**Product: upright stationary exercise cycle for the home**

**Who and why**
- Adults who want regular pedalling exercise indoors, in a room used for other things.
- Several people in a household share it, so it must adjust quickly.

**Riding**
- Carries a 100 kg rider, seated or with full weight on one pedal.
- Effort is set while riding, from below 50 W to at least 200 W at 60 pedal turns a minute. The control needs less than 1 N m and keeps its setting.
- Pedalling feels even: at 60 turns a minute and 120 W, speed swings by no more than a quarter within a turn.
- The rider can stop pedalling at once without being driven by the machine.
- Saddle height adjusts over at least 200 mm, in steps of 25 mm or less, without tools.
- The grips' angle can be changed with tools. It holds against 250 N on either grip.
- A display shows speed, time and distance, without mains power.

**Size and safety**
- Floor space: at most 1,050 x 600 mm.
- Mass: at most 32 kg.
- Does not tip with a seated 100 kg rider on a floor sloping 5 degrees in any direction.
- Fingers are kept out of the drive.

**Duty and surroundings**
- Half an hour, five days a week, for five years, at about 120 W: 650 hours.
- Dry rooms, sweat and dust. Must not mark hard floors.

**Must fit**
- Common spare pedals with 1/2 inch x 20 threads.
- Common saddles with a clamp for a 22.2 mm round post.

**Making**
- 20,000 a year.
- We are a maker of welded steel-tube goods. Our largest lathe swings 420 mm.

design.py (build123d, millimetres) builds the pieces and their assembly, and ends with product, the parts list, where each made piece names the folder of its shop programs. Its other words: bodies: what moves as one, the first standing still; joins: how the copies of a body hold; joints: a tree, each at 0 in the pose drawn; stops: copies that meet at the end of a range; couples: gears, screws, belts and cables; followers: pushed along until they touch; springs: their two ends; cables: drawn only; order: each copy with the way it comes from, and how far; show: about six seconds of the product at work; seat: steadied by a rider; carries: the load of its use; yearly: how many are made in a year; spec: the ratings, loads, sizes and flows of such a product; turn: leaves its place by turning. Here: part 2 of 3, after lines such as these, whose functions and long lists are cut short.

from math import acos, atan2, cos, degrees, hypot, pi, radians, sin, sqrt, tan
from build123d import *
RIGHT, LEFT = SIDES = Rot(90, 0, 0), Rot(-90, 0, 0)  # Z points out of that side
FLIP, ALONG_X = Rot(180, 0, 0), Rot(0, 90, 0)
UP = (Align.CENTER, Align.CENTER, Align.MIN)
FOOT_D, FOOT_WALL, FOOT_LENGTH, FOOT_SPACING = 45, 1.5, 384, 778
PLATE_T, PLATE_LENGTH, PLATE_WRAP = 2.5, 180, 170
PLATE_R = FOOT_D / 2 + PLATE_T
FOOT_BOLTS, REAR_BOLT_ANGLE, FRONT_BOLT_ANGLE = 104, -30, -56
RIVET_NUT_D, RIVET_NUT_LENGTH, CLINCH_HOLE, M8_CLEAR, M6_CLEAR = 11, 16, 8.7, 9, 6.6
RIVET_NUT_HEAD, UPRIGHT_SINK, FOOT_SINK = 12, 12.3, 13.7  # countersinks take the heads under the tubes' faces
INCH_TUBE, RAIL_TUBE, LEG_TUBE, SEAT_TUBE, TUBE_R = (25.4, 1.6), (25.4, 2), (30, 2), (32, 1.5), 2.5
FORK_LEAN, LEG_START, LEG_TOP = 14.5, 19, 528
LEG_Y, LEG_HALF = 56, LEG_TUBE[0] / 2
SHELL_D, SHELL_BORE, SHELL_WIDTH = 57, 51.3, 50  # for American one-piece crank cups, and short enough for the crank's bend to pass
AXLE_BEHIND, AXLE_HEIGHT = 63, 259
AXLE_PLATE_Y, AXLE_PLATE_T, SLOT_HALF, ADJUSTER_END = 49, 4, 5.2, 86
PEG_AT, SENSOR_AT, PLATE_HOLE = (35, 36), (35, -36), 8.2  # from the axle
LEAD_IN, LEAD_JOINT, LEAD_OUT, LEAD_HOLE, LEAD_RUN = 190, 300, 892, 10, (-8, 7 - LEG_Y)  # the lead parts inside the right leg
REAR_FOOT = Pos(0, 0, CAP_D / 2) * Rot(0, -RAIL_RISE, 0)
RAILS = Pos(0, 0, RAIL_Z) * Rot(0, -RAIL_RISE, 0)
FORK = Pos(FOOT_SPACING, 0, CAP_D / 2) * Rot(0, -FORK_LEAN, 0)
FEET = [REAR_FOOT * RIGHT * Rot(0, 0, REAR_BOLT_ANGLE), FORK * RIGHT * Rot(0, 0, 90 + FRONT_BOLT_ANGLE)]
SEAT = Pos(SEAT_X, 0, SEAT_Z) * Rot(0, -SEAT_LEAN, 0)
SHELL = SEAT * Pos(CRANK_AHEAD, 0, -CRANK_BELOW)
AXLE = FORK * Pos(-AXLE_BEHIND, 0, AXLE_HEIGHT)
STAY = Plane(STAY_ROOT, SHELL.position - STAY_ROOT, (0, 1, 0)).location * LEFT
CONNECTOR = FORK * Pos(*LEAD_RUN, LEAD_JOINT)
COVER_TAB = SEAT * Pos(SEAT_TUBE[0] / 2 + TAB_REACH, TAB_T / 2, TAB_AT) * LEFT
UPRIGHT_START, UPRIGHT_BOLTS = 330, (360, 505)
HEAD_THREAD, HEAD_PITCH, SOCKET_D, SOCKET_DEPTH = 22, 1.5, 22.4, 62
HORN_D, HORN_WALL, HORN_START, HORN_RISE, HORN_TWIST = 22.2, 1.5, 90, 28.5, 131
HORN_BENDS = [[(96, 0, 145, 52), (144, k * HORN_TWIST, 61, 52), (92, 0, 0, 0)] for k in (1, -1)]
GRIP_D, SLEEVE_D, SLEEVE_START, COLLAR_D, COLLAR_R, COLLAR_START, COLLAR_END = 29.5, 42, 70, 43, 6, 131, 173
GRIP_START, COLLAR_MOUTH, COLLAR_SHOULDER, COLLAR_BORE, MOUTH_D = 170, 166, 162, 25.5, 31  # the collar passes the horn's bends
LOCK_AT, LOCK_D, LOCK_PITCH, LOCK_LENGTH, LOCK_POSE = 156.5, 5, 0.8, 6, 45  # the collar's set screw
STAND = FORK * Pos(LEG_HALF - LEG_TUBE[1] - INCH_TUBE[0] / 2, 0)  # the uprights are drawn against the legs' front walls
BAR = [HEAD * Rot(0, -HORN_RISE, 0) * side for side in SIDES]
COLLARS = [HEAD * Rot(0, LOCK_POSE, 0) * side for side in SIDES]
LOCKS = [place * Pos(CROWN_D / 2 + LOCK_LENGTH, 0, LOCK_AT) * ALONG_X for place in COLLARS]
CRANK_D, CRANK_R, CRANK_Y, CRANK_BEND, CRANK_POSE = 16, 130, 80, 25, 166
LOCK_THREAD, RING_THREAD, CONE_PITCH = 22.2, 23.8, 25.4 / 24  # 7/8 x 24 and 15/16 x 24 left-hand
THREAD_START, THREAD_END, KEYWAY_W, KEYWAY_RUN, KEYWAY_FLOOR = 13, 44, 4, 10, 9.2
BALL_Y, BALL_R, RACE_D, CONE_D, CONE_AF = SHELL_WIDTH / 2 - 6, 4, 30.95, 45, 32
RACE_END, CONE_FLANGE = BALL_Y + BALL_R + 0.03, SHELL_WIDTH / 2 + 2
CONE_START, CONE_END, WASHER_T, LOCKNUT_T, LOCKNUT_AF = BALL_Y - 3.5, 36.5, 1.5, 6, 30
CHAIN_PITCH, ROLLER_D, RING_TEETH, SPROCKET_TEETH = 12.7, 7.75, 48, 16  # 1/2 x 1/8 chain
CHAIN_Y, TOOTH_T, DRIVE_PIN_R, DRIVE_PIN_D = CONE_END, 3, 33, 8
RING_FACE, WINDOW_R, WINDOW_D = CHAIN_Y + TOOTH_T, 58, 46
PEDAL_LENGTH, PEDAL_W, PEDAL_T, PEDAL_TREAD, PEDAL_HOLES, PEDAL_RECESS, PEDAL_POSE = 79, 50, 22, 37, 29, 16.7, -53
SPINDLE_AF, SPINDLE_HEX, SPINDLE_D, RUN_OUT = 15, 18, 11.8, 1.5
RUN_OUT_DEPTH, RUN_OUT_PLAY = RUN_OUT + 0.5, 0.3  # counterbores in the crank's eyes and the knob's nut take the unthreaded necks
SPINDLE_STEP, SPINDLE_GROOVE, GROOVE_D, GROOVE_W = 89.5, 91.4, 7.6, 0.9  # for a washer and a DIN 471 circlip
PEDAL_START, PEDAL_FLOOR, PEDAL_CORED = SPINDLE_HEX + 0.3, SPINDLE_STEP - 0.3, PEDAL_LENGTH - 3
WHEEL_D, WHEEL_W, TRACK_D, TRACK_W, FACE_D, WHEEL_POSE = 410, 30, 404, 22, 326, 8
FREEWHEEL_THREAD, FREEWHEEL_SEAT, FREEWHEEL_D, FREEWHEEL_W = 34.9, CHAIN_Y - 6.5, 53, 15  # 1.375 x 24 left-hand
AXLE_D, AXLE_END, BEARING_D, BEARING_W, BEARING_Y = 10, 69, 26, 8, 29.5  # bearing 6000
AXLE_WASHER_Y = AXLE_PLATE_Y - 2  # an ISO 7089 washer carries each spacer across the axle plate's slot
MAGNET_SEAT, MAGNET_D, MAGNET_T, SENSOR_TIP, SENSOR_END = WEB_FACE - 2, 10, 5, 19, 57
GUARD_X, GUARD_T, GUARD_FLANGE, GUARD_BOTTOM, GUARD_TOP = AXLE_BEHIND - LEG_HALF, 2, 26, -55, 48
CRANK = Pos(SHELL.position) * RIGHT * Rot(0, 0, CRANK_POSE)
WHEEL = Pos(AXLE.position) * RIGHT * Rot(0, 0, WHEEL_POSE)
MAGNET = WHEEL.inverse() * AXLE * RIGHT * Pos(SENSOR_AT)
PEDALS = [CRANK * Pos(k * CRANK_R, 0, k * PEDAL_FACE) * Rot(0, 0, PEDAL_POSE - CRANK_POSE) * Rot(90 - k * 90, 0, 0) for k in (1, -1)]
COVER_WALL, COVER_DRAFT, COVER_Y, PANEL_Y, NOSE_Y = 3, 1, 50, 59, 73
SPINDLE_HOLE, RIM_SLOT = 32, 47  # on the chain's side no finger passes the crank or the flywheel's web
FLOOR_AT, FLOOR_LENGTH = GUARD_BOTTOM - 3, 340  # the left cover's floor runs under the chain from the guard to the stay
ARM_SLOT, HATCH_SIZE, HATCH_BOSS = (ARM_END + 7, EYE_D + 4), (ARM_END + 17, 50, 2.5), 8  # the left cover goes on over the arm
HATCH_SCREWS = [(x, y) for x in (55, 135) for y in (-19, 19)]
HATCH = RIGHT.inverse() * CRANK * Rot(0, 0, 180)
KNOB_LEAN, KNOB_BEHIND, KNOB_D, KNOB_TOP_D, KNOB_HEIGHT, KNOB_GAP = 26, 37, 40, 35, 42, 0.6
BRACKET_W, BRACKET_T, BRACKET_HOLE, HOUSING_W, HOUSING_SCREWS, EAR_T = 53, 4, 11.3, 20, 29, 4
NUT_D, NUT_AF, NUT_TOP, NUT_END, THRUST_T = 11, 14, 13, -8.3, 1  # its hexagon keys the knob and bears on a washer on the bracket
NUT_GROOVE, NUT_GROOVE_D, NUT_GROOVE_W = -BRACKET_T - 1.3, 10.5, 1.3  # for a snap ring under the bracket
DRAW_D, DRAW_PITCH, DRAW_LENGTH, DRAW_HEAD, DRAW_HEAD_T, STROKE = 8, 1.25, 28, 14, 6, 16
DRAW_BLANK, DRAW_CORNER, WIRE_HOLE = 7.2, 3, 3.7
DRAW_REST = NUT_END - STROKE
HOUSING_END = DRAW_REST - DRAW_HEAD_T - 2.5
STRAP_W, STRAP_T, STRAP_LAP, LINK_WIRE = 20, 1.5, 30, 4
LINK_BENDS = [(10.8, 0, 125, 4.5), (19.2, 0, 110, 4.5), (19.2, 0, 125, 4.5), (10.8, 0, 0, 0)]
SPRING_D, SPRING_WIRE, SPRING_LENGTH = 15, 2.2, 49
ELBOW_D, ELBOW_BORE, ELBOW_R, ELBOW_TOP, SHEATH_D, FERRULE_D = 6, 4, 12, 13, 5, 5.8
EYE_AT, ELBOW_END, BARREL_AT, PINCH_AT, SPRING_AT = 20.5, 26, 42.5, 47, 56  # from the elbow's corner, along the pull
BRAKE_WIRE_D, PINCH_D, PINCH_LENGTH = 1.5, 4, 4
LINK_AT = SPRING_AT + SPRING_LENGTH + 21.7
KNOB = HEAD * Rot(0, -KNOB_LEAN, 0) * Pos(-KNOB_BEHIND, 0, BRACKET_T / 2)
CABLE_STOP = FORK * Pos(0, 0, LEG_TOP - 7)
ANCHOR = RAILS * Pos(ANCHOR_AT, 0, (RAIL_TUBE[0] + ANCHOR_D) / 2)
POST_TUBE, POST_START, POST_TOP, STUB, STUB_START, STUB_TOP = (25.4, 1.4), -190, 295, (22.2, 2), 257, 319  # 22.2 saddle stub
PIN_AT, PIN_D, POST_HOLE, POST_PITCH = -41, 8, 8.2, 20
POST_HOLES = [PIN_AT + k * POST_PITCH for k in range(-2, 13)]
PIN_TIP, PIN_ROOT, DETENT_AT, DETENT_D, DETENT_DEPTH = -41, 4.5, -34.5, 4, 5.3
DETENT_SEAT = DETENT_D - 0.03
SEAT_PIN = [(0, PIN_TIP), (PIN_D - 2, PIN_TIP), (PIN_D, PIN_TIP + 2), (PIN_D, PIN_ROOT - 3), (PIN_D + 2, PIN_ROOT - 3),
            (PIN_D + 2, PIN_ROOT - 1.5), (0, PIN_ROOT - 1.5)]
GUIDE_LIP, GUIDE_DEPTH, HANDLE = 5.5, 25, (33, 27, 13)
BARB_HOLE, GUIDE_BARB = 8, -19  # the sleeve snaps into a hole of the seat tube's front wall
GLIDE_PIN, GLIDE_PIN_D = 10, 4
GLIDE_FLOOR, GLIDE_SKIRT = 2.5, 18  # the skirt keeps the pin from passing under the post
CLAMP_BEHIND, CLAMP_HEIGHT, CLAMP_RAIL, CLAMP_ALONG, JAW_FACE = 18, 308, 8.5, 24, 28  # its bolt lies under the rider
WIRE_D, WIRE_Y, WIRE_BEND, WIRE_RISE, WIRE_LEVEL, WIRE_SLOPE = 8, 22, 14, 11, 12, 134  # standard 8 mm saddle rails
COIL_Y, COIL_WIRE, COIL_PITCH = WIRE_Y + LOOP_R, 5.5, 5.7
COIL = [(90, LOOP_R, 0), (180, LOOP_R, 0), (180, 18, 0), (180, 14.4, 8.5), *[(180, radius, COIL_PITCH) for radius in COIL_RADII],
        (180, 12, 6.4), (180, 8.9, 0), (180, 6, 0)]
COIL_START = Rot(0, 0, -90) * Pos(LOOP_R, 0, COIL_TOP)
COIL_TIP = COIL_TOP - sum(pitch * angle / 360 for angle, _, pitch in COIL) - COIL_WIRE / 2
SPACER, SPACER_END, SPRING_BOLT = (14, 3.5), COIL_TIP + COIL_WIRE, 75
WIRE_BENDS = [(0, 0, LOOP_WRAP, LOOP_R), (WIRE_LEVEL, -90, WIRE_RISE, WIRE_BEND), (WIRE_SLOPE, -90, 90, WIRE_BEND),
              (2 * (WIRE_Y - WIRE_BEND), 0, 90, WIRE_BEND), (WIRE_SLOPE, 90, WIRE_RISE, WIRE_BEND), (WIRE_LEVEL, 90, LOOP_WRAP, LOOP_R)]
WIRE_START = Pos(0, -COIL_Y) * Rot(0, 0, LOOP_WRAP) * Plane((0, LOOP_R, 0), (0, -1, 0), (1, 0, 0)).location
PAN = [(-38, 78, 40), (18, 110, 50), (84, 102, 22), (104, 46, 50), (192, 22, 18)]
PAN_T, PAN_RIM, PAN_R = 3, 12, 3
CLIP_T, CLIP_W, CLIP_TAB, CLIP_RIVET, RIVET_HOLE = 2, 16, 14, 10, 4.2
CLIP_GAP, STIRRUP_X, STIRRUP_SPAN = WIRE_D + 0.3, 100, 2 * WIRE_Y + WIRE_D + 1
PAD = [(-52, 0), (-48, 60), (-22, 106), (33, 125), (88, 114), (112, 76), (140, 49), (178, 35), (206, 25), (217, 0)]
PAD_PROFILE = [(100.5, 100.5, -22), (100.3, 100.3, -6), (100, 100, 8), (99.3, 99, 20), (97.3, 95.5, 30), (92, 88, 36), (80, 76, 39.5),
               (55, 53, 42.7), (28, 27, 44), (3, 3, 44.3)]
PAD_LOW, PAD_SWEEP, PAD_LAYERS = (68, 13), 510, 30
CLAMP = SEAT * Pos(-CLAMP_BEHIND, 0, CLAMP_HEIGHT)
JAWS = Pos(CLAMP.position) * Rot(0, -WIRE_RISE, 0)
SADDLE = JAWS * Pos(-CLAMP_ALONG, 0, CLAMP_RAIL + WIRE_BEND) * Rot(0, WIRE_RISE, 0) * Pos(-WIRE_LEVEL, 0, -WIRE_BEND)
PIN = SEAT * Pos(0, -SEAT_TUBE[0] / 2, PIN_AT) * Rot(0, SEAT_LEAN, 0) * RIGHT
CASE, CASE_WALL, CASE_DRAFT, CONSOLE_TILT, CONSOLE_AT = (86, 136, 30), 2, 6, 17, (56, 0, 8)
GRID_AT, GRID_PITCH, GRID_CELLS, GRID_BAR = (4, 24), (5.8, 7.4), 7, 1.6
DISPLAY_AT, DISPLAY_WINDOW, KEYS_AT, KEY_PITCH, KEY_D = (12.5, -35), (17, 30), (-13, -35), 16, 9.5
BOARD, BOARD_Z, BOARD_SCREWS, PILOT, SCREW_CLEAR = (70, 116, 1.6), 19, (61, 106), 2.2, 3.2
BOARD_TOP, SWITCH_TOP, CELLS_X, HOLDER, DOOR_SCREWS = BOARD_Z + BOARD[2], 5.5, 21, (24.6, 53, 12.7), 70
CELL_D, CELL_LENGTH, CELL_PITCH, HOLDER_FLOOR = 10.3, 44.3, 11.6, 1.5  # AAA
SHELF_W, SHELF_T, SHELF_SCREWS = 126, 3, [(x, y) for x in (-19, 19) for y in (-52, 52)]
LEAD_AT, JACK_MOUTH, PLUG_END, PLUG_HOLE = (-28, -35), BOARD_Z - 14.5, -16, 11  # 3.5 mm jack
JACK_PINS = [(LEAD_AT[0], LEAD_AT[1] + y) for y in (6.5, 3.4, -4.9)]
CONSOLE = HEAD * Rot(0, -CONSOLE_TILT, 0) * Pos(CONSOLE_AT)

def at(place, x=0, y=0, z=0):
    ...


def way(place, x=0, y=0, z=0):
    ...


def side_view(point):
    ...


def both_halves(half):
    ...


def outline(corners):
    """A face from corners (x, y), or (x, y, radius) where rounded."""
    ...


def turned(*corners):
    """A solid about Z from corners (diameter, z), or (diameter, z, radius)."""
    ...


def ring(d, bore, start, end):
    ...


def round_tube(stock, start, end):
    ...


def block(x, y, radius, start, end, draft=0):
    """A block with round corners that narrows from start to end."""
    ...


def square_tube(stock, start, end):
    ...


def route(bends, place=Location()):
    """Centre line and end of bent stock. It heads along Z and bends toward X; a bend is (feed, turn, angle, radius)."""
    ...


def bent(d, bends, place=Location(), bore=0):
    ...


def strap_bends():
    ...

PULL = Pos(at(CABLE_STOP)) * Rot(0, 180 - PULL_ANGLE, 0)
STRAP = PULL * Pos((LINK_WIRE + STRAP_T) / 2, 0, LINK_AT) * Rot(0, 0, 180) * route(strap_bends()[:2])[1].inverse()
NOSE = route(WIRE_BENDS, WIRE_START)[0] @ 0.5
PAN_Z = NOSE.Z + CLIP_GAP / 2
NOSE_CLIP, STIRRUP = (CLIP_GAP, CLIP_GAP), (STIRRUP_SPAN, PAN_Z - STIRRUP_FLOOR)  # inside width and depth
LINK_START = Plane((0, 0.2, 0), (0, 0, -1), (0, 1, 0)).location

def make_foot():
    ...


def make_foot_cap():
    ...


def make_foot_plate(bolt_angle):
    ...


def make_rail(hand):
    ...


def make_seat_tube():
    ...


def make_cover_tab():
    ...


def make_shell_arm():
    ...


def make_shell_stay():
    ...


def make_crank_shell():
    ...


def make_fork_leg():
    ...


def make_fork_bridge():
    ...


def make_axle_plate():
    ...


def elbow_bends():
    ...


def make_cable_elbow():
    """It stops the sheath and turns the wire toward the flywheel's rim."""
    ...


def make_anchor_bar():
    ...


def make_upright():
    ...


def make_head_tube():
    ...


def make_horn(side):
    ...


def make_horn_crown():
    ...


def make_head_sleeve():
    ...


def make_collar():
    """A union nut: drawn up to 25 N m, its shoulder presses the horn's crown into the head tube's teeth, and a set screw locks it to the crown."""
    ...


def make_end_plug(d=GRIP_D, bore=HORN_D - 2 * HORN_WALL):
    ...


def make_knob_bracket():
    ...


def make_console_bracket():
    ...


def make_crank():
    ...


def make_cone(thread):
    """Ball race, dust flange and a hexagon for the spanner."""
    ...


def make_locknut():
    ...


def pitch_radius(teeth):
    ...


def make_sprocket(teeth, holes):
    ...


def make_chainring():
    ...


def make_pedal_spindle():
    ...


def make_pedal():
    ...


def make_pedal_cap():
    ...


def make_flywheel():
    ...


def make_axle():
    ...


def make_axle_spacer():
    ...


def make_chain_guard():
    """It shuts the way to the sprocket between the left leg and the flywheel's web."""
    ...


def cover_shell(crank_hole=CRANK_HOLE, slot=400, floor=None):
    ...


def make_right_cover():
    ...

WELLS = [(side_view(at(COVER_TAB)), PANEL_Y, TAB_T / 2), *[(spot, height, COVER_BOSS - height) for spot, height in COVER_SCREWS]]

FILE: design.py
def make_left_cover():
    floor = Pos(side_view(at(AXLE, GUARD_X - FLOOR_LENGTH / 2, 0, FLOOR_AT))) * Rot(0, 0, FORK_LEAN)
    with BuildPart() as p:
        add(cover_shell(SPINDLE_HOLE, RIM_SLOT, floor * block(FLOOR_LENGTH, COVER_WALL, 1, NOSE_Y, 0, 0.55)))
        with BuildSketch(Plane.XY.offset(PANEL_Y)), Locations(HATCH * Pos(ARM_SLOT[0] / 2, 0)):
            RectangleRounded(*ARM_SLOT, 4)
        extrude(amount=-COVER_WALL, mode=Mode.SUBTRACT)
        with Locations(HATCH), Locations(*HATCH_SCREWS):
            add(screw_boss(PANEL_Y - COVER_WALL, PANEL_Y - HATCH_BOSS))
            Hole(PILOT / 2)
        for spot, height, end in WELLS:
            with Locations(spot):
                add(turned((0, end), (15, end), (21, height), (0, height)))
                add(turned((0, end), (5.4, end), (5.4, end + COVER_WALL), (10.5, end + COVER_WALL), (16.5, height), (0, height)), mode=Mode.SUBTRACT)
        mirror(about=Plane.XY, mode=Mode.REPLACE)
    return p.part

def make_cover_hatch():
    """It shuts the slot by which the left cover passes the crank's arm."""
    long, wide, thick = HATCH_SIZE
    with BuildPart() as p:
        with Locations((long / 2, 0)):
            add(block(long, wide, 4, 0, thick, 3))
        Hole(SPINDLE_HOLE / 2)
        with Locations(*HATCH_SCREWS):
            Hole(SCREW_CLEAR / 2)
    return p.part


# ---- Brake

def make_knob():
    roof, foot = KNOB_HEIGHT - 2.5, THRUST_T + 0.5
    with BuildPart() as p:
        add(turned((0, KNOB_HEIGHT), (KNOB_TOP_D, KNOB_HEIGHT, 1.5), (KNOB_D, 2), (KNOB_D, KNOB_GAP), (KNOB_D - 5, KNOB_GAP),
                   (KNOB_TOP_D - 4.7, roof, 1), (0, roof)))
        with Locations((0, 0, foot)):  # the socket wedges on the nut's hexagon
            add(hexagon(NUT_AF + 4, roof - foot, draft=-0.55))
            add(hexagon(NUT_AF, roof - foot, draft=0.55), mode=Mode.SUBTRACT)
    return p.part


def make_knob_nut():
    with BuildPart() as p:
        add([Pos(0, 0, THRUST_T) * hexagon(NUT_AF, NUT_TOP - THRUST_T, DRAW_D), ring(NUT_D, DRAW_D, NUT_END, THRUST_T)])
        add(ring(NUT_AF, NUT_GROOVE_D, NUT_GROOVE, NUT_GROOVE + NUT_GROOVE_W), mode=Mode.SUBTRACT)
        with Locations(Pos(0, 0, NUT_END) * FLIP):
            Hole((DRAW_D + RUN_OUT_PLAY) / 2, RUN_OUT_DEPTH)
    return p.part


def make_draw_screw():
    with BuildPart() as p:
        add(block(DRAW_HEAD, DRAW_HEAD, DRAW_CORNER, -DRAW_HEAD_T, 0))
        add(turned((0, 0), (DRAW_BLANK, 0), (DRAW_BLANK, RUN_OUT), (DRAW_D, RUN_OUT), (DRAW_D, DRAW_LENGTH), (0, DRAW_LENGTH)))
        Hole(WIRE_HOLE / 2)  # the wire runs through, and its nipple sits on the tip
    return p.part


def make_knob_housing():
    with BuildPart() as p:
        add(block(HOUSING_W, HOUSING_W, 4, -BRACKET_T, HOUSING_END, 1))
        add(block(HOUSING_W, HOUSING_SCREWS + 11, 4, -BRACKET_T, -BRACKET_T - EAR_T, 1))  # ears
        add(block(DRAW_HEAD + 0.9, DRAW_HEAD + 0.9, 2, -BRACKET_T, DRAW_REST - DRAW_HEAD_T, 0.6), mode=Mode.SUBTRACT)
        Hole(2.2 / 2)
        with Locations((0, 0, HOUSING_END)):  # socket for the sheath
            add(turned((SHEATH_D + 0.3, 0), (9.6, 0), (9.4, -6), (SHEATH_D + 0.5, -6)))
        with GridLocations(0, HOUSING_SCREWS, 1, 2):
            Hole(4.5 / 2)
    return p.part


def make_strap():
    """Its front loop is sewn round the link, and its rear loop is buckled round the anchor bar."""
    with BuildPart() as p:
        with BuildSketch():
            Rectangle(STRAP_T, STRAP_W)
        sweep(path=route(strap_bends())[0])
    return p.part


def make_strap_link():
    return bent(LINK_WIRE, LINK_BENDS, LINK_START)


def make_brake_spring():
    """The coils' outline, open at the ends where the hooks take the eye and the link."""
    bore, mouth = SPRING_D - 2 * SPRING_WIRE, SPRING_D - 1
    return turned((mouth, 0), (SPRING_D, 0), (SPRING_D, SPRING_LENGTH), (mouth, SPRING_LENGTH), (bore, SPRING_LENGTH - bore), (bore, bore))


# ---- Seat

def make_seat_post():
    with BuildPart() as p:
        add(square_tube(POST_TUBE, POST_START, POST_TOP))
        with Locations(*[Pos(0, 0, z) * RIGHT for z in POST_HOLES]):
            Hole(POST_HOLE / 2)
        with Locations(Pos(0, 0, POST_START + GLIDE_PIN) * RIGHT):
            Hole(GLIDE_PIN_D / 2)
    return p.part


def make_post_stub():
    return round_tube(STUB, STUB_START, STUB_TOP)


def make_guide_sleeve():
    size, bore = SEAT_TUBE[0], SEAT_TUBE[0] - 2 * SEAT_TUBE[1]
    with BuildPart() as p:
        add(block(size, size, TUBE_R, 0, GUIDE_LIP, 1))
        add(block(bore - 0.3, bore - 0.3, 1.2, 0, -GUIDE_DEPTH, 0.55))
        with Locations(Pos(bore / 2 - 0.7, 0, GUIDE_BARB) * ALONG_X):
            Cylinder(BARB_HOLE / 2 - 0.2, 2, rotation=(0, 7, 0))
        add(block(POST_TUBE[0] + 0.9, POST_TUBE[0] + 0.9, 2, -GUIDE_DEPTH, GUIDE_LIP, 0.55), mode=Mode.SUBTRACT)
    return p.part

def make_post_glide(pierced=True):
    size, bore = SEAT_TUBE[0] - 2 * SEAT_TUBE[1] - 0.4, POST_TUBE[0] - 2 * POST_TUBE[1]
    with BuildPart() as p:
        add(block(size, size, 2, 0, -GLIDE_SKIRT, 0.55))
        add(block(bore - 0.3, bore - 0.3, 1.2, 0, 18, 0.55))
        add(block(bore - 4.4, bore - 4.4, 1, 18, -GLIDE_FLOOR, 1), mode=Mode.SUBTRACT)
        add(block(size - 4.4, size - 4.4, 1, -GLIDE_SKIRT, -GLIDE_FLOOR, 1), mode=Mode.SUBTRACT)
        if pierced:
            with Locations(Pos(0, 0, GLIDE_PIN) * RIGHT):
                Hole(GLIDE_PIN_D / 2)
    return p.part

def make_seat_pin():
    with BuildPart() as p:
        add(turned(*SEAT_PIN))
        with Locations(Pos(PIN_D / 2 - DETENT_DEPTH, 0, DETENT_AT) * ALONG_X):
            Cylinder(DETENT_SEAT / 2, PIN_D, align=UP, mode=Mode.SUBTRACT)
    return p.part


def make_pin_handle():
    tall, out, wide = HANDLE
    with BuildPart() as p:
        with Locations(Pos(0, 0, out / 2) * ALONG_X), Locations(Location(), FLIP):
            add(block(out, tall, 5, 0, wide / 2, 1))
            with Locations((1.5 - PIN_ROOT / 2, 0)):
                add(block(out - PIN_ROOT - 3, tall - 7, 2, wide / 2, 0, 1), mode=Mode.SUBTRACT)
        fillet([edge for face in p.faces().filter_by(Axis.X) for edge in face.outer_wire().edges()], 1)
        add(make_seat_pin(), mode=Mode.SUBTRACT)
    return p.part


def make_saddle_rail():
    return bent(WIRE_D, WIRE_BENDS, WIRE_START)


def coil_points(step=15):
    places = [COIL_START]
    for angle, radius, pitch in COIL:
        for _ in range(angle // step):
            places.append(places[-1] * Pos(-radius, 0) * Rot(0, 0, step) * Pos(radius, 0, -pitch * step / 360))
    return [at(place) for place in places]


def make_saddle_spring():
    """It drops through the rail's loop until its flat top turn lies on the loop's crest; the rider's weight stretches it at its eye."""
    coil = Edge.make_spline(coil_points())
    with BuildPart() as p:
        with BuildSketch(Plane(coil @ 0, z_dir=coil % 0)):
            Circle(COIL_WIRE / 2)
        sweep(path=Wire([coil.trim(k / 20, (k + 1) / 20) for k in range(20)]), is_frenet=True)
    return p.part


def make_spring_spacer():
    return round_tube(SPACER, SPACER_END, PAN_Z)


def pan_body(grow):
    with BuildPart() as p:
        with BuildSketch(Plane.XY.offset(PAN_Z + PAN_T - PAN_RIM)):
            add(outline(both_halves(PAN)))
            offset(amount=grow - PAN_T)
        extrude(amount=PAN_RIM - PAN_T + grow)
        fillet(p.edges().group_by(Axis.Z)[-1], PAN_R + grow)
    return p.part


PAN_HOLES = [*[((0, y), CLINCH_HOLE) for y in (-COIL_Y, COIL_Y)],
             *[((NOSE.X + k * (CLIP_GAP / 2 + CLIP_RIVET), 0), RIVET_HOLE) for k in (-1, 1)],
             *[((STIRRUP_X, k * (STIRRUP_SPAN / 2 + CLIP_RIVET)), RIVET_HOLE) for k in (-1, 1)]]


def make_saddle_pan():
    with BuildPart() as p:
        add(pan_body(PAN_T))
        add(pan_body(0), mode=Mode.SUBTRACT)
        for centre, d in PAN_HOLES:
            with Locations(centre):
                Hole(d / 2)
    return p.part


def clip_route(span, depth):
    """Where a hat-shaped clip begins along X, and its bends."""
    leg = depth - 2 * CLIP_T
    feeds = (CLIP_TAB, 0, 90), (leg, 180, 90), (span - CLIP_T, 0, 90), (leg, 180, 90), (CLIP_TAB, 0, 0)
    return -span / 2 - 1.5 * CLIP_T - CLIP_TAB, [(*feed, CLIP_T) for feed in feeds]


def make_clip(span, depth):
    """The nose clip hinges the pan on the rail; the stirrup passes under both legs, so that the springs can't lift out of their loops."""
    x, bends = clip_route(span, depth)
    start = Plane((x, 0, -CLIP_T / 2), (0, 0, -1), (1, 0, 0))
    with BuildPart() as p:
        with BuildSketch(start):
            Rectangle(CLIP_T, CLIP_W)
        sweep(path=route(bends, start.location)[0])
        with GridLocations(span + 2 * CLIP_RIVET, 0, 2, 1):
            Hole(RIVET_HOLE / 2)
    return p.part


def pad_sweep():
    """The drum on which the pad's lower edge lies."""
    return Pos(PAD_LOW[0], 0, PAD_LOW[1] + PAD_SWEEP) * RIGHT * ring(2 * PAD_SWEEP, 0, -200, 200)


def pad_dome():
    """The pad's plan, shrinking layer by layer from below its edge to its crown."""
    (middle, low), profile, layers = PAD_LOW, Edge.make_spline([Vector(row) for row in PAD_PROFILE]), []
    for k in range(PAD_LAYERS + 1):
        long, wide, high = profile @ (k / PAD_LAYERS)
        curve = sin(min(k / 6, 1) * pi / 2) * (k < PAD_LAYERS) / (2 * PAD_SWEEP)
        plan = [((x - middle) * long / 100, y * wide / 100) for x, y in both_halves(PAD)]
        layers.append(Wire([Edge.make_spline([Vector(middle + x, y, low + high + curve * x * x) for x, y in plan], periodic=True,
                                             parameters=list(range(len(plan) + 1)))]))
    return Solid.make_loft(layers)


def make_saddle_pad():
    with BuildPart() as p:
        add(pad_dome())
        add(pad_sweep(), mode=Mode.INTERSECT)
        room = pan_body(PAN_T)
        add(room, mode=Mode.SUBTRACT)
        extrude(room.faces().sort_by(Axis.Z)[0], amount=PAN_RIM, mode=Mode.SUBTRACT)
        with Locations(*[(*centre, PAN_Z + PAN_T) for centre, _ in PAN_HOLES]):  # room for nuts and rivets
            Cone(7, 6.5, 6, align=UP, mode=Mode.SUBTRACT)
    return p.part


# ---- Console

def make_console_case():
    long, wide, high = CASE
    with BuildPart() as p:
        add(block(long, wide, 5.5, 0, high, CASE_DRAFT))
        fillet(p.edges().group_by(Axis.Z)[-1], 1)
        add(block(long - 2 * CASE_WALL, wide - 2 * CASE_WALL, 3.5, 0, high - CASE_WALL, CASE_DRAFT), mode=Mode.SUBTRACT)
        with BuildSketch(Plane.XY.offset(high)):
            with Locations(GRID_AT), GridLocations(*GRID_PITCH, GRID_CELLS, GRID_CELLS):
                Rectangle(GRID_PITCH[0] - GRID_BAR, GRID_PITCH[1] - GRID_BAR)
            with Locations(DISPLAY_AT):
                Rectangle(*DISPLAY_WINDOW)
            with Locations(KEYS_AT), GridLocations(0, KEY_PITCH, 1, 2):
                Circle(KEY_D / 2 + 0.3)
        extrude(amount=-CASE_WALL, mode=Mode.SUBTRACT)
        with GridLocations(*BOARD_SCREWS, 2, 2):
            add(screw_boss(high - CASE_WALL, BOARD_TOP))
    return p.part


def screw_boss(root, tip):
    return turned((PILOT, root), (6.2, root), (5.9, tip), (PILOT + 0.2, tip))


def make_console_base():
    with BuildPart() as p:
        add(block(CASE[0] - 2 * CASE_WALL - 0.4, CASE[1] - 2 * CASE_WALL - 0.4, 3.5, 0, CASE_WALL, CASE_DRAFT))
        with GridLocations(*BOARD_SCREWS, 2, 2):
            add(turned((0, 0), (10.4, 0), (9.6, BOARD_Z), (0, BOARD_Z)))
            add(turned((0, 0), (7.2, 0), (6.5, BOARD_Z - CASE_WALL), (SCREW_CLEAR, BOARD_Z - CASE_WALL), (SCREW_CLEAR, BOARD_Z), (0, BOARD_Z)),
                mode=Mode.SUBTRACT)
        with Locations(*SHELF_SCREWS, (CELLS_X, DOOR_SCREWS / 2), (CELLS_X, -DOOR_SCREWS / 2)):
            add(screw_boss(CASE_WALL, 9))
            Hole(PILOT / 2)
        with BuildSketch():
            with Locations((CELLS_X, 0)):
                RectangleRounded(HOLDER[0] + 2, HOLDER[1] + 2, 2)
            with Locations(LEAD_AT):
                Circle(PLUG_HOLE / 2)
        extrude(amount=CASE_WALL, mode=Mode.SUBTRACT)
    return p.part


def make_battery_door():
    with BuildPart() as p:
        add(block(HOLDER[0] + 8, DOOR_SCREWS + 10, 4, 0, -CASE_WALL, 2))
        with GridLocations(CELL_PITCH, 24, 2, 2):  # ribs keep the cells in their holder
            add(block(7, 1.4, 0.4, 0, 6.6, 1))
        with GridLocations(0, DOOR_SCREWS, 1, 2):
            Hole(SCREW_CLEAR / 2)
    return p.part


def make_keypad():
    """Two keys on a soft mat, which stands on its rim between board and case."""
    roof = CASE[2] - CASE_WALL - BOARD_TOP
    with BuildPart() as p:
        add(block(20, KEY_PITCH + 20, 3, 0, roof, 2))
        add(block(16, KEY_PITCH + 16, 2, 0, roof - 1, 2), mode=Mode.SUBTRACT)
        with GridLocations(0, KEY_PITCH, 1, 2):
            add(turned((0, SWITCH_TOP), (4, SWITCH_TOP), (4.2, roof - 0.5), (KEY_D, roof - 0.5), (KEY_D - 0.3, roof + CASE_WALL + 3.5, 0.8),
                       (0, roof + CASE_WALL + 3.5)))
    return p.part


def make_board():
    with BuildPart() as p:
        Box(*BOARD, align=UP)
        with GridLocations(*BOARD_SCREWS, 2, 2):
            Hole(SCREW_CLEAR / 2)
        with Locations(*JACK_PINS):
            Hole(1.4 / 2)
    return p.part


# ---- Bought parts

def hexagon(flats, height, bore=0, draft=0):
    with BuildPart() as p:
        with BuildSketch():
            RegularPolygon(flats / 2, 6, major_radius=False)
            if bore:
                Circle(bore / 2, mode=Mode.SUBTRACT)
        extrude(amount=height, taper=draft)
    return p.part


def screw(d, length, head_d, head):
    return turned((0, -length), (d, -length), (d, 0), (head_d, 0), (head_d, head, 0.8 * head), (0, head))


def bolt(d, length, flats, head):
    with BuildPart() as p:
        add([hexagon(flats, head), ring(d, 0, -length, 0)])
    return p.part


def make_spring_bolt():
    with BuildPart() as p:
        add([bolt(6, SPRING_BOLT, 10, 6.6), ring(14.2, 0, 0, 1.1)])
    return p.part


def nut(d, flats, height, collar_d, *collar):
    with BuildPart() as p:
        add([hexagon(flats, height, d), ring(collar_d, d, *collar)])
    return p.part


def make_rivet_nut():  # without its bulge
    return turned((8, 0), (RIVET_NUT_HEAD, 0), (RIVET_NUT_D, (RIVET_NUT_D - RIVET_NUT_HEAD) / 2), (RIVET_NUT_D, -RIVET_NUT_LENGTH),
                  (8, -RIVET_NUT_LENGTH))


def make_clinch_nut():
    return turned((6, -0.9), (CLINCH_HOLE, -0.9), (CLINCH_HOLE, 0), (11, 0), (11, 4), (6, 4))


def make_grip(side):
    (feed, *first), *rest = HORN_BENDS[side]
    return bent(GRIP_D, [(feed + HORN_START - GRIP_START, *first), *rest], Pos(0, 0, GRIP_START), HORN_D)


def make_bearing_cup():
    face, floor = SHELL_WIDTH / 2, 2 * BALL_Y - RACE_END
    return turned((35, face - 12), (SHELL_BORE + 0.1, face - 12, 5), (SHELL_BORE + 0.1, face), (56, face), (56, face + 2),
                  (47.05, face + 2), (47.05, floor, BALL_R), (35, floor))


def make_ball_retainer():
    with BuildPart() as p:
        add(ring(42, 36, BALL_Y - 0.5, BALL_Y + 0.5))
        with Locations((0, 0, BALL_Y)), PolarLocations(19.5, 10):
            Sphere(BALL_R)
    return p.part


def make_freewheel():
    with BuildPart() as p:
        add([Pos(0, 0, -RING_FACE) * make_sprocket(SPROCKET_TEETH, [((0, 0), FREEWHEEL_D - 2)]),
             ring(FREEWHEEL_D, FREEWHEEL_THREAD, -FREEWHEEL_SEAT - FREEWHEEL_W, -FREEWHEEL_SEAT)])
    return p.part


def make_keyed_washer():
    with BuildPart() as p:
        add(ring(36, LOCK_THREAD + 0.3, 0, WASHER_T))
        with Locations((0, -KEYWAY_FLOOR - 2.2)):
            Box(KEYWAY_W - 0.3, 4, WASHER_T, align=UP)
    return p.part


def seated_rollers(centre, teeth, pose, start, end):
    angles = [pose + 360 * k / teeth for k in range(-teeth, teeth)]
    return [centre + Vector(pitch_radius(teeth), 0).rotate(Axis.Z, angle) for angle in angles if start <= angle <= end]


def make_chain():  # side plates drawn as two bands
    span = Vector(side_view(at(AXLE) - at(SHELL)))
    big, small = pitch_radius(RING_TEETH), pitch_radius(SPROCKET_TEETH)
    lean, half = degrees(atan2(span.Y, span.X)), degrees(acos((big - small) / span.length))
    rear = seated_rollers(Vector(), RING_TEETH, CRANK_POSE, lean + half, lean + 360 - half)
    front = seated_rollers(span, SPROCKET_TEETH, WHEEL_POSE, lean - half, lean + half)
    runs = []
    for a, b in (rear[-1], front[0]), (front[-1], rear[0]):
        links = round((b - a).length / CHAIN_PITCH)
        runs += [a + (b - a) * (k / links) for k in range(1, links)]
    with BuildPart() as p:
        with BuildSketch(Plane.XY.offset(-1.2), Plane.XY.offset(TOOTH_T + 0.2)):
            for grow, mode in (4.3, Mode.ADD), (-4.3, Mode.SUBTRACT):
                with BuildLine():
                    a, b = CenterArc((0, 0), big + grow, lean + half, 360 - 2 * half), CenterArc(span, small + grow, lean - half, 2 * half)
                    Line(a @ 1, b @ 0)
                    Line(b @ 1, a @ 0)
                make_face(mode=mode)
        extrude(amount=1)
        with Locations((0, 0, TOOTH_T / 2)), Locations(*rear, *front, *runs):
            Cylinder(ROLLER_D / 2, TOOTH_T + 3)
    return p.part


def make_chain_adjuster():
    with BuildPart() as p:
        add([ring(20, AXLE_D + 0.3, -3, 3), ALONG_X * ring(6, 0, 8, ADJUSTER_END)])
    return p.part


def make_ferrule():
    """Its thin nose bends into the elbow and lines it."""
    with BuildPart() as p:
        add([turned((2, 0), (FERRULE_D, 0), (FERRULE_D, 6), (SHEATH_D, 6), (SHEATH_D, 1), (2, 1)),
             FLIP * bent(ELBOW_BORE - 0.3, elbow_bends()[:1], bore=2)])
    return p.part


def make_cable_nipple():
    return turned((0, -4), (3.4, -4), (3.4, 0), (5.7, 0), (5.7, 4, 1), (0, 4))


def make_grommet():
    return turned(*both_halves([(LEAD_HOLE, 1), (LEAD_HOLE + 3, 1), (LEAD_HOLE + 3, 2.5, 1), (3.5, 2.5)]))


def make_lead_plug():
    return block(3.2, 4.3, 0.2, -3, 1)


def make_lead_socket():
    with BuildPart() as p:
        add(block(4.2, 5.7, 0.3, -9.5, 0))
        add(make_lead_plug(), mode=Mode.SUBTRACT)
    return p.part


def make_rivet(grip=PAN_T + CLIP_T):
    with BuildPart() as p:
        with Locations((0, 0, -1.35)):
            Sphere(3.75)
        split(bisect_by=Plane.XY)
        add(ring(4, 0, -grip, 0))
        mirror(about=Plane.XY.offset(-grip / 2))
    return p.part


def make_cable_eye():
    """The wire's plain end is drawn through its barrel until the strap is taut, and pinched."""
    with BuildPart() as p:
        add([ring(ELBOW_BORE - 0.5, 0, EYE_AT, BARREL_AT), ring(9, 0, BARREL_AT, SPRING_AT - 5),
             Pos(0, 0, SPRING_AT - 0.9) * ALONG_X * ring(10.9, 4, -1.5, 1.5)])
        add(ring(BRAKE_WIRE_D + 0.3, 0, EYE_AT, SPRING_AT - 1), mode=Mode.SUBTRACT)
        add(Pos(0, 0, PINCH_AT) * ALONG_X * ring(PINCH_D, 0, -5, 0), mode=Mode.SUBTRACT)
    return p.part


def make_buckle():
    with BuildPart() as p:
        add(block(6, STRAP_W + 4, 1, 2, 18))
        Box(2 * STRAP_T + 0.1, STRAP_W + 0.4, 40, mode=Mode.SUBTRACT)
    return p.part


def make_detent_body():
    return turned((0, -DETENT_DEPTH), (DETENT_D, -DETENT_DEPTH), (DETENT_D, -0.55), (3.05, -0.3), (3.05, -3.2), (0, -3.2))


def make_saddle_clamp():
    with BuildPart() as p:
        with Locations(RIGHT):
            Cylinder(11, 2 * WIRE_Y - WIRE_D)
            Hole(8.2 / 2)
        with Locations((CLAMP_BEHIND, 0)):
            Cylinder(13.5, 20)
            Hole(STUB[0] / 2)
        Box(2 * CLAMP_BEHIND, 3, 30, mode=Mode.SUBTRACT)  # the bolt draws this slit shut
    return p.part


def make_clamp_jaw():
    with BuildPart() as p:
        with Locations((3, 0)):
            add(ring(24, 0, WIRE_Y - 3, JAW_FACE))
        Hole(8.2 / 2, 40)
        with BuildSketch(Plane.XZ), Locations((CLAMP_RAIL, WIRE_Y - 5)):
            SlotCenterToCenter(10, WIRE_D, rotation=90)
        extrude(amount=20, both=True, mode=Mode.SUBTRACT)
    return p.part


def make_cell_holder():
    with BuildPart() as p:
        add(block(*HOLDER[:2], 1, -HOLDER[2], 0))
        with GridLocations(CELL_PITCH, 0, 2, 1):
            add(block(CELL_D + 0.3, CELL_LENGTH, 0.2, -HOLDER[2], -HOLDER_FLOOR), mode=Mode.SUBTRACT)
    return p.part


def make_sensor_plug():
    pin = [(3.5, 0), (3.5, 8.5), (2.6, 9.5), (3.2, 11), (2, 14), (0, 14)]
    return turned((0, PLUG_END), (4, PLUG_END), (6, PLUG_END + 6), (6, JACK_MOUTH), *[(d, JACK_MOUTH + z) for d, z in pin])


def make_sensor_jack():
    with BuildPart() as p:
        add([block(9, 10.5, 0.5, BOARD_Z - 9, BOARD_Z), ring(6, 0, JACK_MOUTH, BOARD_Z)])
        add(make_sensor_plug(), mode=Mode.SUBTRACT)
    return p.part


if __name__ == "__main__":
    foot_bolts = [foot * Pos(PLATE_R, 0, z / 2) * ALONG_X for foot in FEET for z in (FOOT_BOLTS, -FOOT_BOLTS)]
    leg_bolts = [FORK * Pos(LEG_HALF, y, z) * ALONG_X for y in (-LEG_Y, LEG_Y) for z in UPRIGHT_BOLTS]
    rivet_nut, small_screw = make_rivet_nut(), screw(2.9, 9.5, 5.5, 2.4)

    washer, pan_screw = ring(16, 8.4, 0, 1.6), screw(4, 8, 8, 3.1)
    coils = [SADDLE * Pos(0, y) for y in (-COIL_Y, COIL_Y)]
    sensor, hatch = AXLE * RIGHT * Pos(SENSOR_AT), RIGHT * HATCH * FLIP * Pos(0, 0, PANEL_Y)
    detent = PIN * Pos(PIN_D / 2, 0, DETENT_AT) * ALONG_X

    cells = [CONSOLE * Pos(CELLS_X + k * CELL_PITCH / 2, 0, BOARD_Z - HOLDER_FLOOR - CELL_D / 2) * side for k, side in zip((-1, 1), SIDES)]
    assembly = Compound(children=[
        *[foot * make_foot() for foot in FEET],  # Foot
        *[foot * side * Pos(0, 0, FOOT_LENGTH / 2) * make_foot_cap() for foot in (REAR_FOOT, FORK) for side in SIDES],  # Foot cap
        FEET[0] * make_foot_plate(REAR_BOLT_ANGLE),  # Rear foot plate
        FEET[1] * make_foot_plate(FRONT_BOLT_ANGLE),  # Front foot plate
        *[place * Pos(0, 0, (RIVET_NUT_HEAD - FOOT_SINK) / 2 - PLATE_T) * rivet_nut for place in foot_bolts],  # Rivet nut
        *[place * Pos(0, 0, (RIVET_NUT_HEAD - UPRIGHT_SINK) / 2 - LEG_TUBE[1]) * rivet_nut for place in leg_bolts],  # Rivet nut
        *[place * washer for place in foot_bolts + leg_bolts],  # Frame washer
        *[place * Pos(0, 0, 1.6) * screw(8, 20, 14, 4.4) for place in foot_bolts + leg_bolts],  # Frame screw
        RAILS * make_rail(-1),  # Right rail
        RAILS * make_rail(1),  # Left rail
        SEAT * make_seat_tube(),  # Seat tube
        COVER_TAB * make_cover_tab(),  # Cover tab
        SHELL * ALONG_X * make_shell_arm(),  # Shell arm
        CRANK * make_crank_shell(),  # Crank shell
        STAY * make_shell_stay(),  # Shell stay
        *[FORK * Pos(0, y) * make_fork_leg() for y in (-LEG_Y, LEG_Y)],  # Fork leg
        FORK * Pos(0, 0, LEG_TOP) * make_fork_bridge(),  # Fork bridge
        *[AXLE * side * Pos(0, 0, AXLE_PLATE_Y) * make_axle_plate() for side in SIDES],  # Axle plate
        CABLE_STOP * Pos(0, 0, ELBOW_TOP) * FLIP * make_cable_elbow(),  # Cable elbow
        ANCHOR * RIGHT * make_anchor_bar(),  # Anchor bar
        *[STAND * Pos(0, y) * make_upright() for y in (-LEG_Y, LEG_Y)],  # Upright
        BAR[0] * make_head_tube(),  # Head tube
        KNOB * make_knob_bracket(),  # Knob bracket
        CONSOLE * make_console_bracket(),  # Console bracket
        *[place * make_head_sleeve() for place in BAR],  # Head sleeve
        *[place * make_collar() for place in COLLARS],  # Collar
        *[place * ring(LOCK_D, 0, -LOCK_LENGTH, 0) for place in LOCKS],  # Lock screw
        BAR[0] * make_horn(0),  # Right horn
        BAR[1] * make_horn(1),  # Left horn
        BAR[0] * make_grip(0),  # Right grip
        BAR[1] * make_grip(1),  # Left grip
        *[place * make_horn_crown() for place in BAR],  # Horn crown
        *[route(bends, place * Pos(0, 0, HORN_START))[1] * make_end_plug() for place, bends in zip(BAR, HORN_BENDS)],  # End plug
        CRANK * make_crank(),  # Crank
        CRANK * Pos(DRIVE_PIN_R, 0, -CHAIN_Y - 11) * ring(DRIVE_PIN_D, 5, 0, 12),  # Drive pin
        CRANK * Pos(0, 0, -RING_FACE) * make_chainring(),  # Chainring
        *[place * make_bearing_cup() for place in (CRANK, CRANK * FLIP)],  # Bearing cup
        *[place * make_ball_retainer() for place in (CRANK, CRANK * FLIP)],  # Ball retainer
        CRANK * FLIP * make_cone(RING_THREAD),  # Fixed cone
        CRANK * make_cone(LOCK_THREAD),  # Adjusting cone
        CRANK * Pos(0, 0, CONE_END) * make_keyed_washer(),  # Keyed washer
        CRANK * Pos(0, 0, CONE_END + WASHER_T) * make_locknut(),  # Locknut
        PEDALS[0] * make_pedal_spindle(),  # Right spindle
        PEDALS[1] * make_pedal_spindle(),  # Left spindle
        *[place * make_pedal() for place in PEDALS],  # Pedal
        *[place * Pos(0, 0, SPINDLE_STEP) * ring(15, 8.4, 0, 1.6) for place in PEDALS],  # Pedal washer
        *[place * Pos(0, 0, SPINDLE_GROOVE) * ring(10.6, GROOVE_D, 0, 0.8) for place in PEDALS],  # Pedal clip
        *[place * Pos(0, 0, PEDAL_START + PEDAL_LENGTH) * make_pedal_cap() for place in PEDALS],  # Pedal cap
        WHEEL * make_flywheel(),  # Flywheel
        WHEEL * make_freewheel(),  # Sprocket
        Pos(at(SHELL)) * RIGHT * Pos(0, 0, -RING_FACE) * make_chain(),  # Chain
        WHEEL * make_axle(),  # Axle
        *[AXLE * side * Pos(0, 0, BEARING_Y) * ring(15.1, AXLE_D, 0, BEARING_W) for side in SIDES],  # Inner ring
        *[AXLE * side * Pos(0, 0, BEARING_Y) * ring(BEARING_D, 15.2, 0, BEARING_W) for side in SIDES],  # Outer ring
        *[AXLE * side * make_axle_spacer() for side in SIDES],  # Axle spacer
        *[AXLE * side * Pos(0, 0, AXLE_WASHER_Y) * ring(20, 10.5, 0, AXLE_PLATE_Y - AXLE_WASHER_Y) for side in SIDES],  # Axle washer
        *[AXLE * side * Pos(0, 0, LEG_Y) * make_chain_adjuster() for side in SIDES],  # Chain adjuster
        *[AXLE * side * Pos(0, 0, LEG_Y + 3) * nut(AXLE_D, 15, 10, 21.8, 0, 2) for side in SIDES],  # Axle nut
        *[FORK * Pos(LEG_HALF, y, AXLE_HEIGHT) * ALONG_X * nut(6, 10, 5.2, 9, 5.2, 7) for y in (-LEG_Y, LEG_Y)],  # Adjuster nut
        AXLE * make_chain_guard(),  # Chain guard
        sensor * Pos(0, 0, GUARD_T - AXLE_PLATE_Y) * make_clinch_nut(),  # Guard nut
        sensor * FLIP * Pos(0, 0, AXLE_PLATE_Y + AXLE_PLATE_T) * screw(6, 10, 10.5, 3.3),  # Guard screw
        WHEEL * MAGNET * Pos(0, 0, MAGNET_SEAT) * ring(MAGNET_D, 0, 0, MAGNET_T),  # Magnet
        sensor * ring(8, 0, SENSOR_TIP, SENSOR_END),  # Sensor
        *[sensor * Pos(0, 0, z) * hexagon(13, 4, 8) for z in (AXLE_PLATE_Y - 4, AXLE_PLATE_Y + AXLE_PLATE_T)],  # Sensor nut
        FORK * Pos(1 - LEG_HALF, -LEG_Y, LEAD_IN) * ALONG_X * make_grommet(),  # Grommet-1
        STAND * Pos(INCH_TUBE[0] / 2 - 1, -LEG_Y, LEAD_OUT) * ALONG_X * make_grommet(),  # Grommet-2
        CONNECTOR * make_lead_socket(),  # Lead socket
        CONNECTOR * make_lead_plug(),  # Lead plug
        RIGHT * make_right_cover(),  # Right cover
        RIGHT * make_left_cover(),  # Left cover
        hatch * make_cover_hatch(),  # Cover hatch
        *[hatch * Pos(*spot, HATCH_SIZE[2]) * small_screw for spot in HATCH_SCREWS],  # Hatch screw
        COVER_TAB * Pos(0, 0, COVER_WALL) * pan_screw,  # Tab screw
        *[RIGHT * Pos(*spot, -end - COVER_WALL) * FLIP * screw(4.2, 16, 8, 3.5) for spot, _, end in WELLS[1:]],  # Cover screw
        KNOB * make_knob(),  # Knob
        KNOB * make_knob_nut(),  # Knob nut
        KNOB * ring(17, NUT_D + 0.1, 0, THRUST_T),  # Thrust washer
        KNOB * Pos(0, 0, NUT_GROOVE) * ring(13.1, NUT_GROOVE_D, 0, 1),  # Snap ring
        KNOB * Pos(0, 0, DRAW_REST) * make_draw_screw(),  # Draw screw
        KNOB * Pos(0, 0, DRAW_REST + DRAW_LENGTH) * make_cable_nipple(),  # Cable nipple
        KNOB * make_knob_housing(),  # Knob housing
        *[KNOB * Pos(0, y / 2, -BRACKET_T - EAR_T) * FLIP * pan_screw for y in (-HOUSING_SCREWS, HOUSING_SCREWS)],  # Housing screw
        CABLE_STOP * Pos(0, 0, ELBOW_TOP) * make_ferrule(),  # Ferrule
        PULL * make_cable_eye(),  # Cable eye
        PULL * Pos(-BRAKE_WIRE_D / 2 - PINCH_LENGTH, 0, PINCH_AT) * Rot(0, -90, 0) * ring(PINCH_D, 0, -PINCH_LENGTH, 0),  # Pinch screw
        PULL * Pos(0, 0, SPRING_AT) * make_brake_spring(),  # Brake spring
        PULL * Pos(0, 0, LINK_AT) * make_strap_link(),  # Strap link
        STRAP * make_strap(),  # Strap
        route(strap_bends(), STRAP)[1] * Pos(-STRAP_T / 2 - 0.05, 0, -STRAP_LAP) * make_buckle(),  # Buckle
        SEAT * make_seat_post(),  # Seat post
        SEAT * make_post_stub(),  # Post stub
        SEAT * Pos(0, 0, STUB_TOP) * make_end_plug(STUB[0] - 0.4, STUB[0] - 2 * STUB[1]),  # Stub plug
        SEAT * make_guide_sleeve(),  # Guide sleeve
        SEAT * Pos(0, 0, POST_START) * make_post_glide(),  # Post glide
        SEAT * Pos(0, 0, POST_START + GLIDE_PIN) * RIGHT * ring(GLIDE_PIN_D, 2.4, -13, 13),  # Glide pin
        PIN * make_seat_pin(),  # Seat pin
        PIN * make_pin_handle(),  # Pin handle
        detent * make_detent_body(),  # Detent body
        detent * Pos(0, 0, -0.8) * Sphere(1.5),  # Detent ball
        CLAMP * make_saddle_clamp(),  # Saddle clamp
        *[JAWS * Rot(0, -90, 0) * side * make_clamp_jaw() for side in SIDES],  # Clamp jaw
        *[JAWS * side * Pos(0, 0, JAW_FACE) * washer for side in SIDES],  # Clamp washer
        JAWS * RIGHT * Pos(0, 0, JAW_FACE + 1.6) * bolt(8, 70, 13, 5.3),  # Clamp bolt
        JAWS * LEFT * Pos(0, 0, JAW_FACE + 1.6) * nut(8, 13, 6.8, 12, 6.8, 9.2),  # Clamp nut
        SADDLE * make_saddle_rail(),  # Saddle rail
        *[place * make_saddle_spring() for place in coils],  # Saddle spring
        *[place * make_spring_spacer() for place in coils],  # Spring spacer
        *[place * Pos(0, 0, COIL_TIP) * FLIP * make_spring_bolt() for place in coils],  # Spring bolt
        *[place * Pos(0, 0, PAN_Z + PAN_T) * make_clinch_nut() for place in coils],  # Spring nut
        SADDLE * make_saddle_pan(),  # Saddle pan
        SADDLE * Pos(NOSE.X, 0, PAN_Z) * make_clip(*NOSE_CLIP),  # Nose clip
        SADDLE * Pos(STIRRUP_X, 0, PAN_Z) * Rot(0, 0, 90) * make_clip(*STIRRUP),  # Stirrup
        *[SADDLE * Pos(*centre, PAN_Z + PAN_T) * make_rivet() for centre, _ in PAN_HOLES[2:]],  # Rivet
        SADDLE * make_saddle_pad(),  # Saddle pad
        CONSOLE * make_console_case(),  # Console case
        CONSOLE * make_console_base(),  # Console base
        CONSOLE * Pos(CELLS_X, 0) * make_battery_door(),  # Battery door
        CONSOLE * Pos(0, 0, BOARD_Z) * make_board(),  # Board
        CONSOLE * Pos(*KEYS_AT, BOARD_TOP) * make_keypad(),  # Keypad
        CONSOLE * Pos(*DISPLAY_AT, 0) * block(23, 36, 0.5, BOARD_TOP, CASE[2] - CASE_WALL - 0.2),  # Display
        CONSOLE * Pos(CELLS_X, 0, BOARD_Z) * make_cell_holder(),  # Cell holder
        CONSOLE * Pos(LEAD_AT) * make_sensor_jack(),  # Sensor jack
        CONSOLE * Pos(LEAD_AT) * make_sensor_plug(),  # Sensor plug
        *[place * Pos(0, 0, -CELL_LENGTH / 2) * ring(CELL_D, 0, 0, CELL_LENGTH) for place in cells],  # Cell
        *[CONSOLE * place * Pos(0, 0, BOARD_Z - CASE_WALL) * FLIP * small_screw for place in GridLocations(*BOARD_SCREWS, 2, 2)],  # Console screw
        *[CONSOLE * Pos(CELLS_X, y / 2, -CASE_WALL) * FLIP * small_screw for y in (-DOOR_SCREWS, DOOR_SCREWS)],  # Console screw
        *[CONSOLE * Pos(*spot, -SHELF_T) * FLIP * small_screw for spot in SHELF_SCREWS],  # Console screw
    ])

def made(material, finish, *names, **more):
    return {name: {"folder": name.lower().replace(" ", "_"), "material": material, "finish": finish, **more} for name in names}


def bought(what, material, finish, **more):
    return {"bought": what, "material": material, "finish": finish, **more}


def thread(male, d, pitch, start, end, place=Location()):
    return {"male": male, "d": d, "pitch": pitch, "from": at(place, z=start), "to": at(place, z=end)}


def copies(name, count, first=1):
    return [f"{name}-{k}" for k in range(first, first + count)]


def put(names, side=None, travel=60, **more):
    return {"put": [names] if isinstance(names, str) else names, **({"from": side, "travel": travel} if side else {}), **more}

def from_sides(name, travel=60, first=1):
    return [put(f"{name}-{k}", side, travel) for k, side in enumerate(OUT, first)]


def joint(name, kind, on, place, axis, **more):
    return {"name": name, "type": kind, "on": on, "moves": name, "at": at(place), "axis": axis, **more}


def cable(d, finish, *points):
    return {"d": d, "finish": finish, "through": [p if len(p) == 3 else ["frame", *p] for p in points]}


def sensor_lead(k):
    """One core in two lengths: from the sensor to the socket in the leg, and from there up the upright to the console."""
    x, y, (run_x, run_y), up = SENSOR_AT[0] + k, k - LEG_Y, LEAD_RUN, way(FORK, z=1)
    low, socket, plug, high = [(at(FORK, run_x, run_y + k, z), up) for z in (LEAD_IN + 15, LEAD_JOINT - 3.5, LEAD_JOINT - 2.5, LEAD_OUT - 20)]
    return ([(at(AXLE, x, -SENSOR_END, SENSOR_AT[1]), OUT[0]), (at(AXLE, x, -SENSOR_END - 5, SENSOR_AT[1] - 15), -up),
             (at(FORK, -LEG_HALF, y, LEAD_IN), way(FORK, x=1)), low, ("connector", *socket)],
            [("connector", *plug), high, (at(FORK, LEG_HALF, y, LEAD_OUT), way(FORK, x=1)),
             (at(CONSOLE, LEAD_AT[0] + k, LEAD_AT[1], PLUG_END), way(CONSOLE, z=1))])


def fit_foot(n, side):
    first, bolts = 2 * n - 1, way(FEET[n - 1], x=1)
    steps = [put(f"Foot-{n}"), put(copies("Rivet nut", 2, first), bolts), *from_sides("Foot cap", first=first)]
    return [{"group": f"foot {n}", "steps": steps}, put(f"@foot {n}", side),
            *[put(copies(name, 2, first), bolts) for name in ("Frame washer", "Frame screw")]]


def fit_horn(n, side):
    horn, out, tip = f"{side} horn-1", OUT[n - 1], route(HORN_BENDS[n - 1], BAR[n - 1])[1]
    steps = [put(horn), put(f"Horn crown-{n}", -out, 90), put(f"Collar-{n}", along=horn),
             put(f"{side} grip-1", along=horn), put(f"End plug-{n}", way(tip, z=1))]
    return [{"group": side, "steps": steps}, put(f"@{side}", out, 80), put(f"Lock screw-{n}", way(LOCKS[n - 1], z=1), 15)]


OUT, ABOVE, BELOW = [way(side, z=1) for side in SIDES], (0, 0, 1), (0, 0, -1)
SHEATH = [(at(KNOB, z=HOUSING_END), way(KNOB, z=-1)), (at(FORK, 12, 0, 735), way(FORK, 0.1, 0, -1)),
          (at(FORK, -7, 0, 595), way(FORK, z=-1)), (at(CABLE_STOP, z=ELBOW_TOP + 1), way(FORK, z=-1))]
BRAKE_WIRE = [("draw screw", at(KNOB, z=DRAW_REST + DRAW_LENGTH), way(KNOB, z=-1)), *SHEATH, (at(CABLE_STOP, z=4), way(FORK, z=-1)),
              (at(PULL, z=4), way(PULL, z=1)), ("cable eye", at(PULL, z=EYE_AT), way(PULL, z=1))]
HORN_PULL, PIN_PULL, SADDLE_DIP, RIDER = GRIP_START - COLLAR_MOUTH, 45, 7.2, 1000
KNOB_TURN, COLLAR_TURN = 360 * STROKE / DRAW_PITCH, 360 * HORN_PULL / HEAD_PITCH
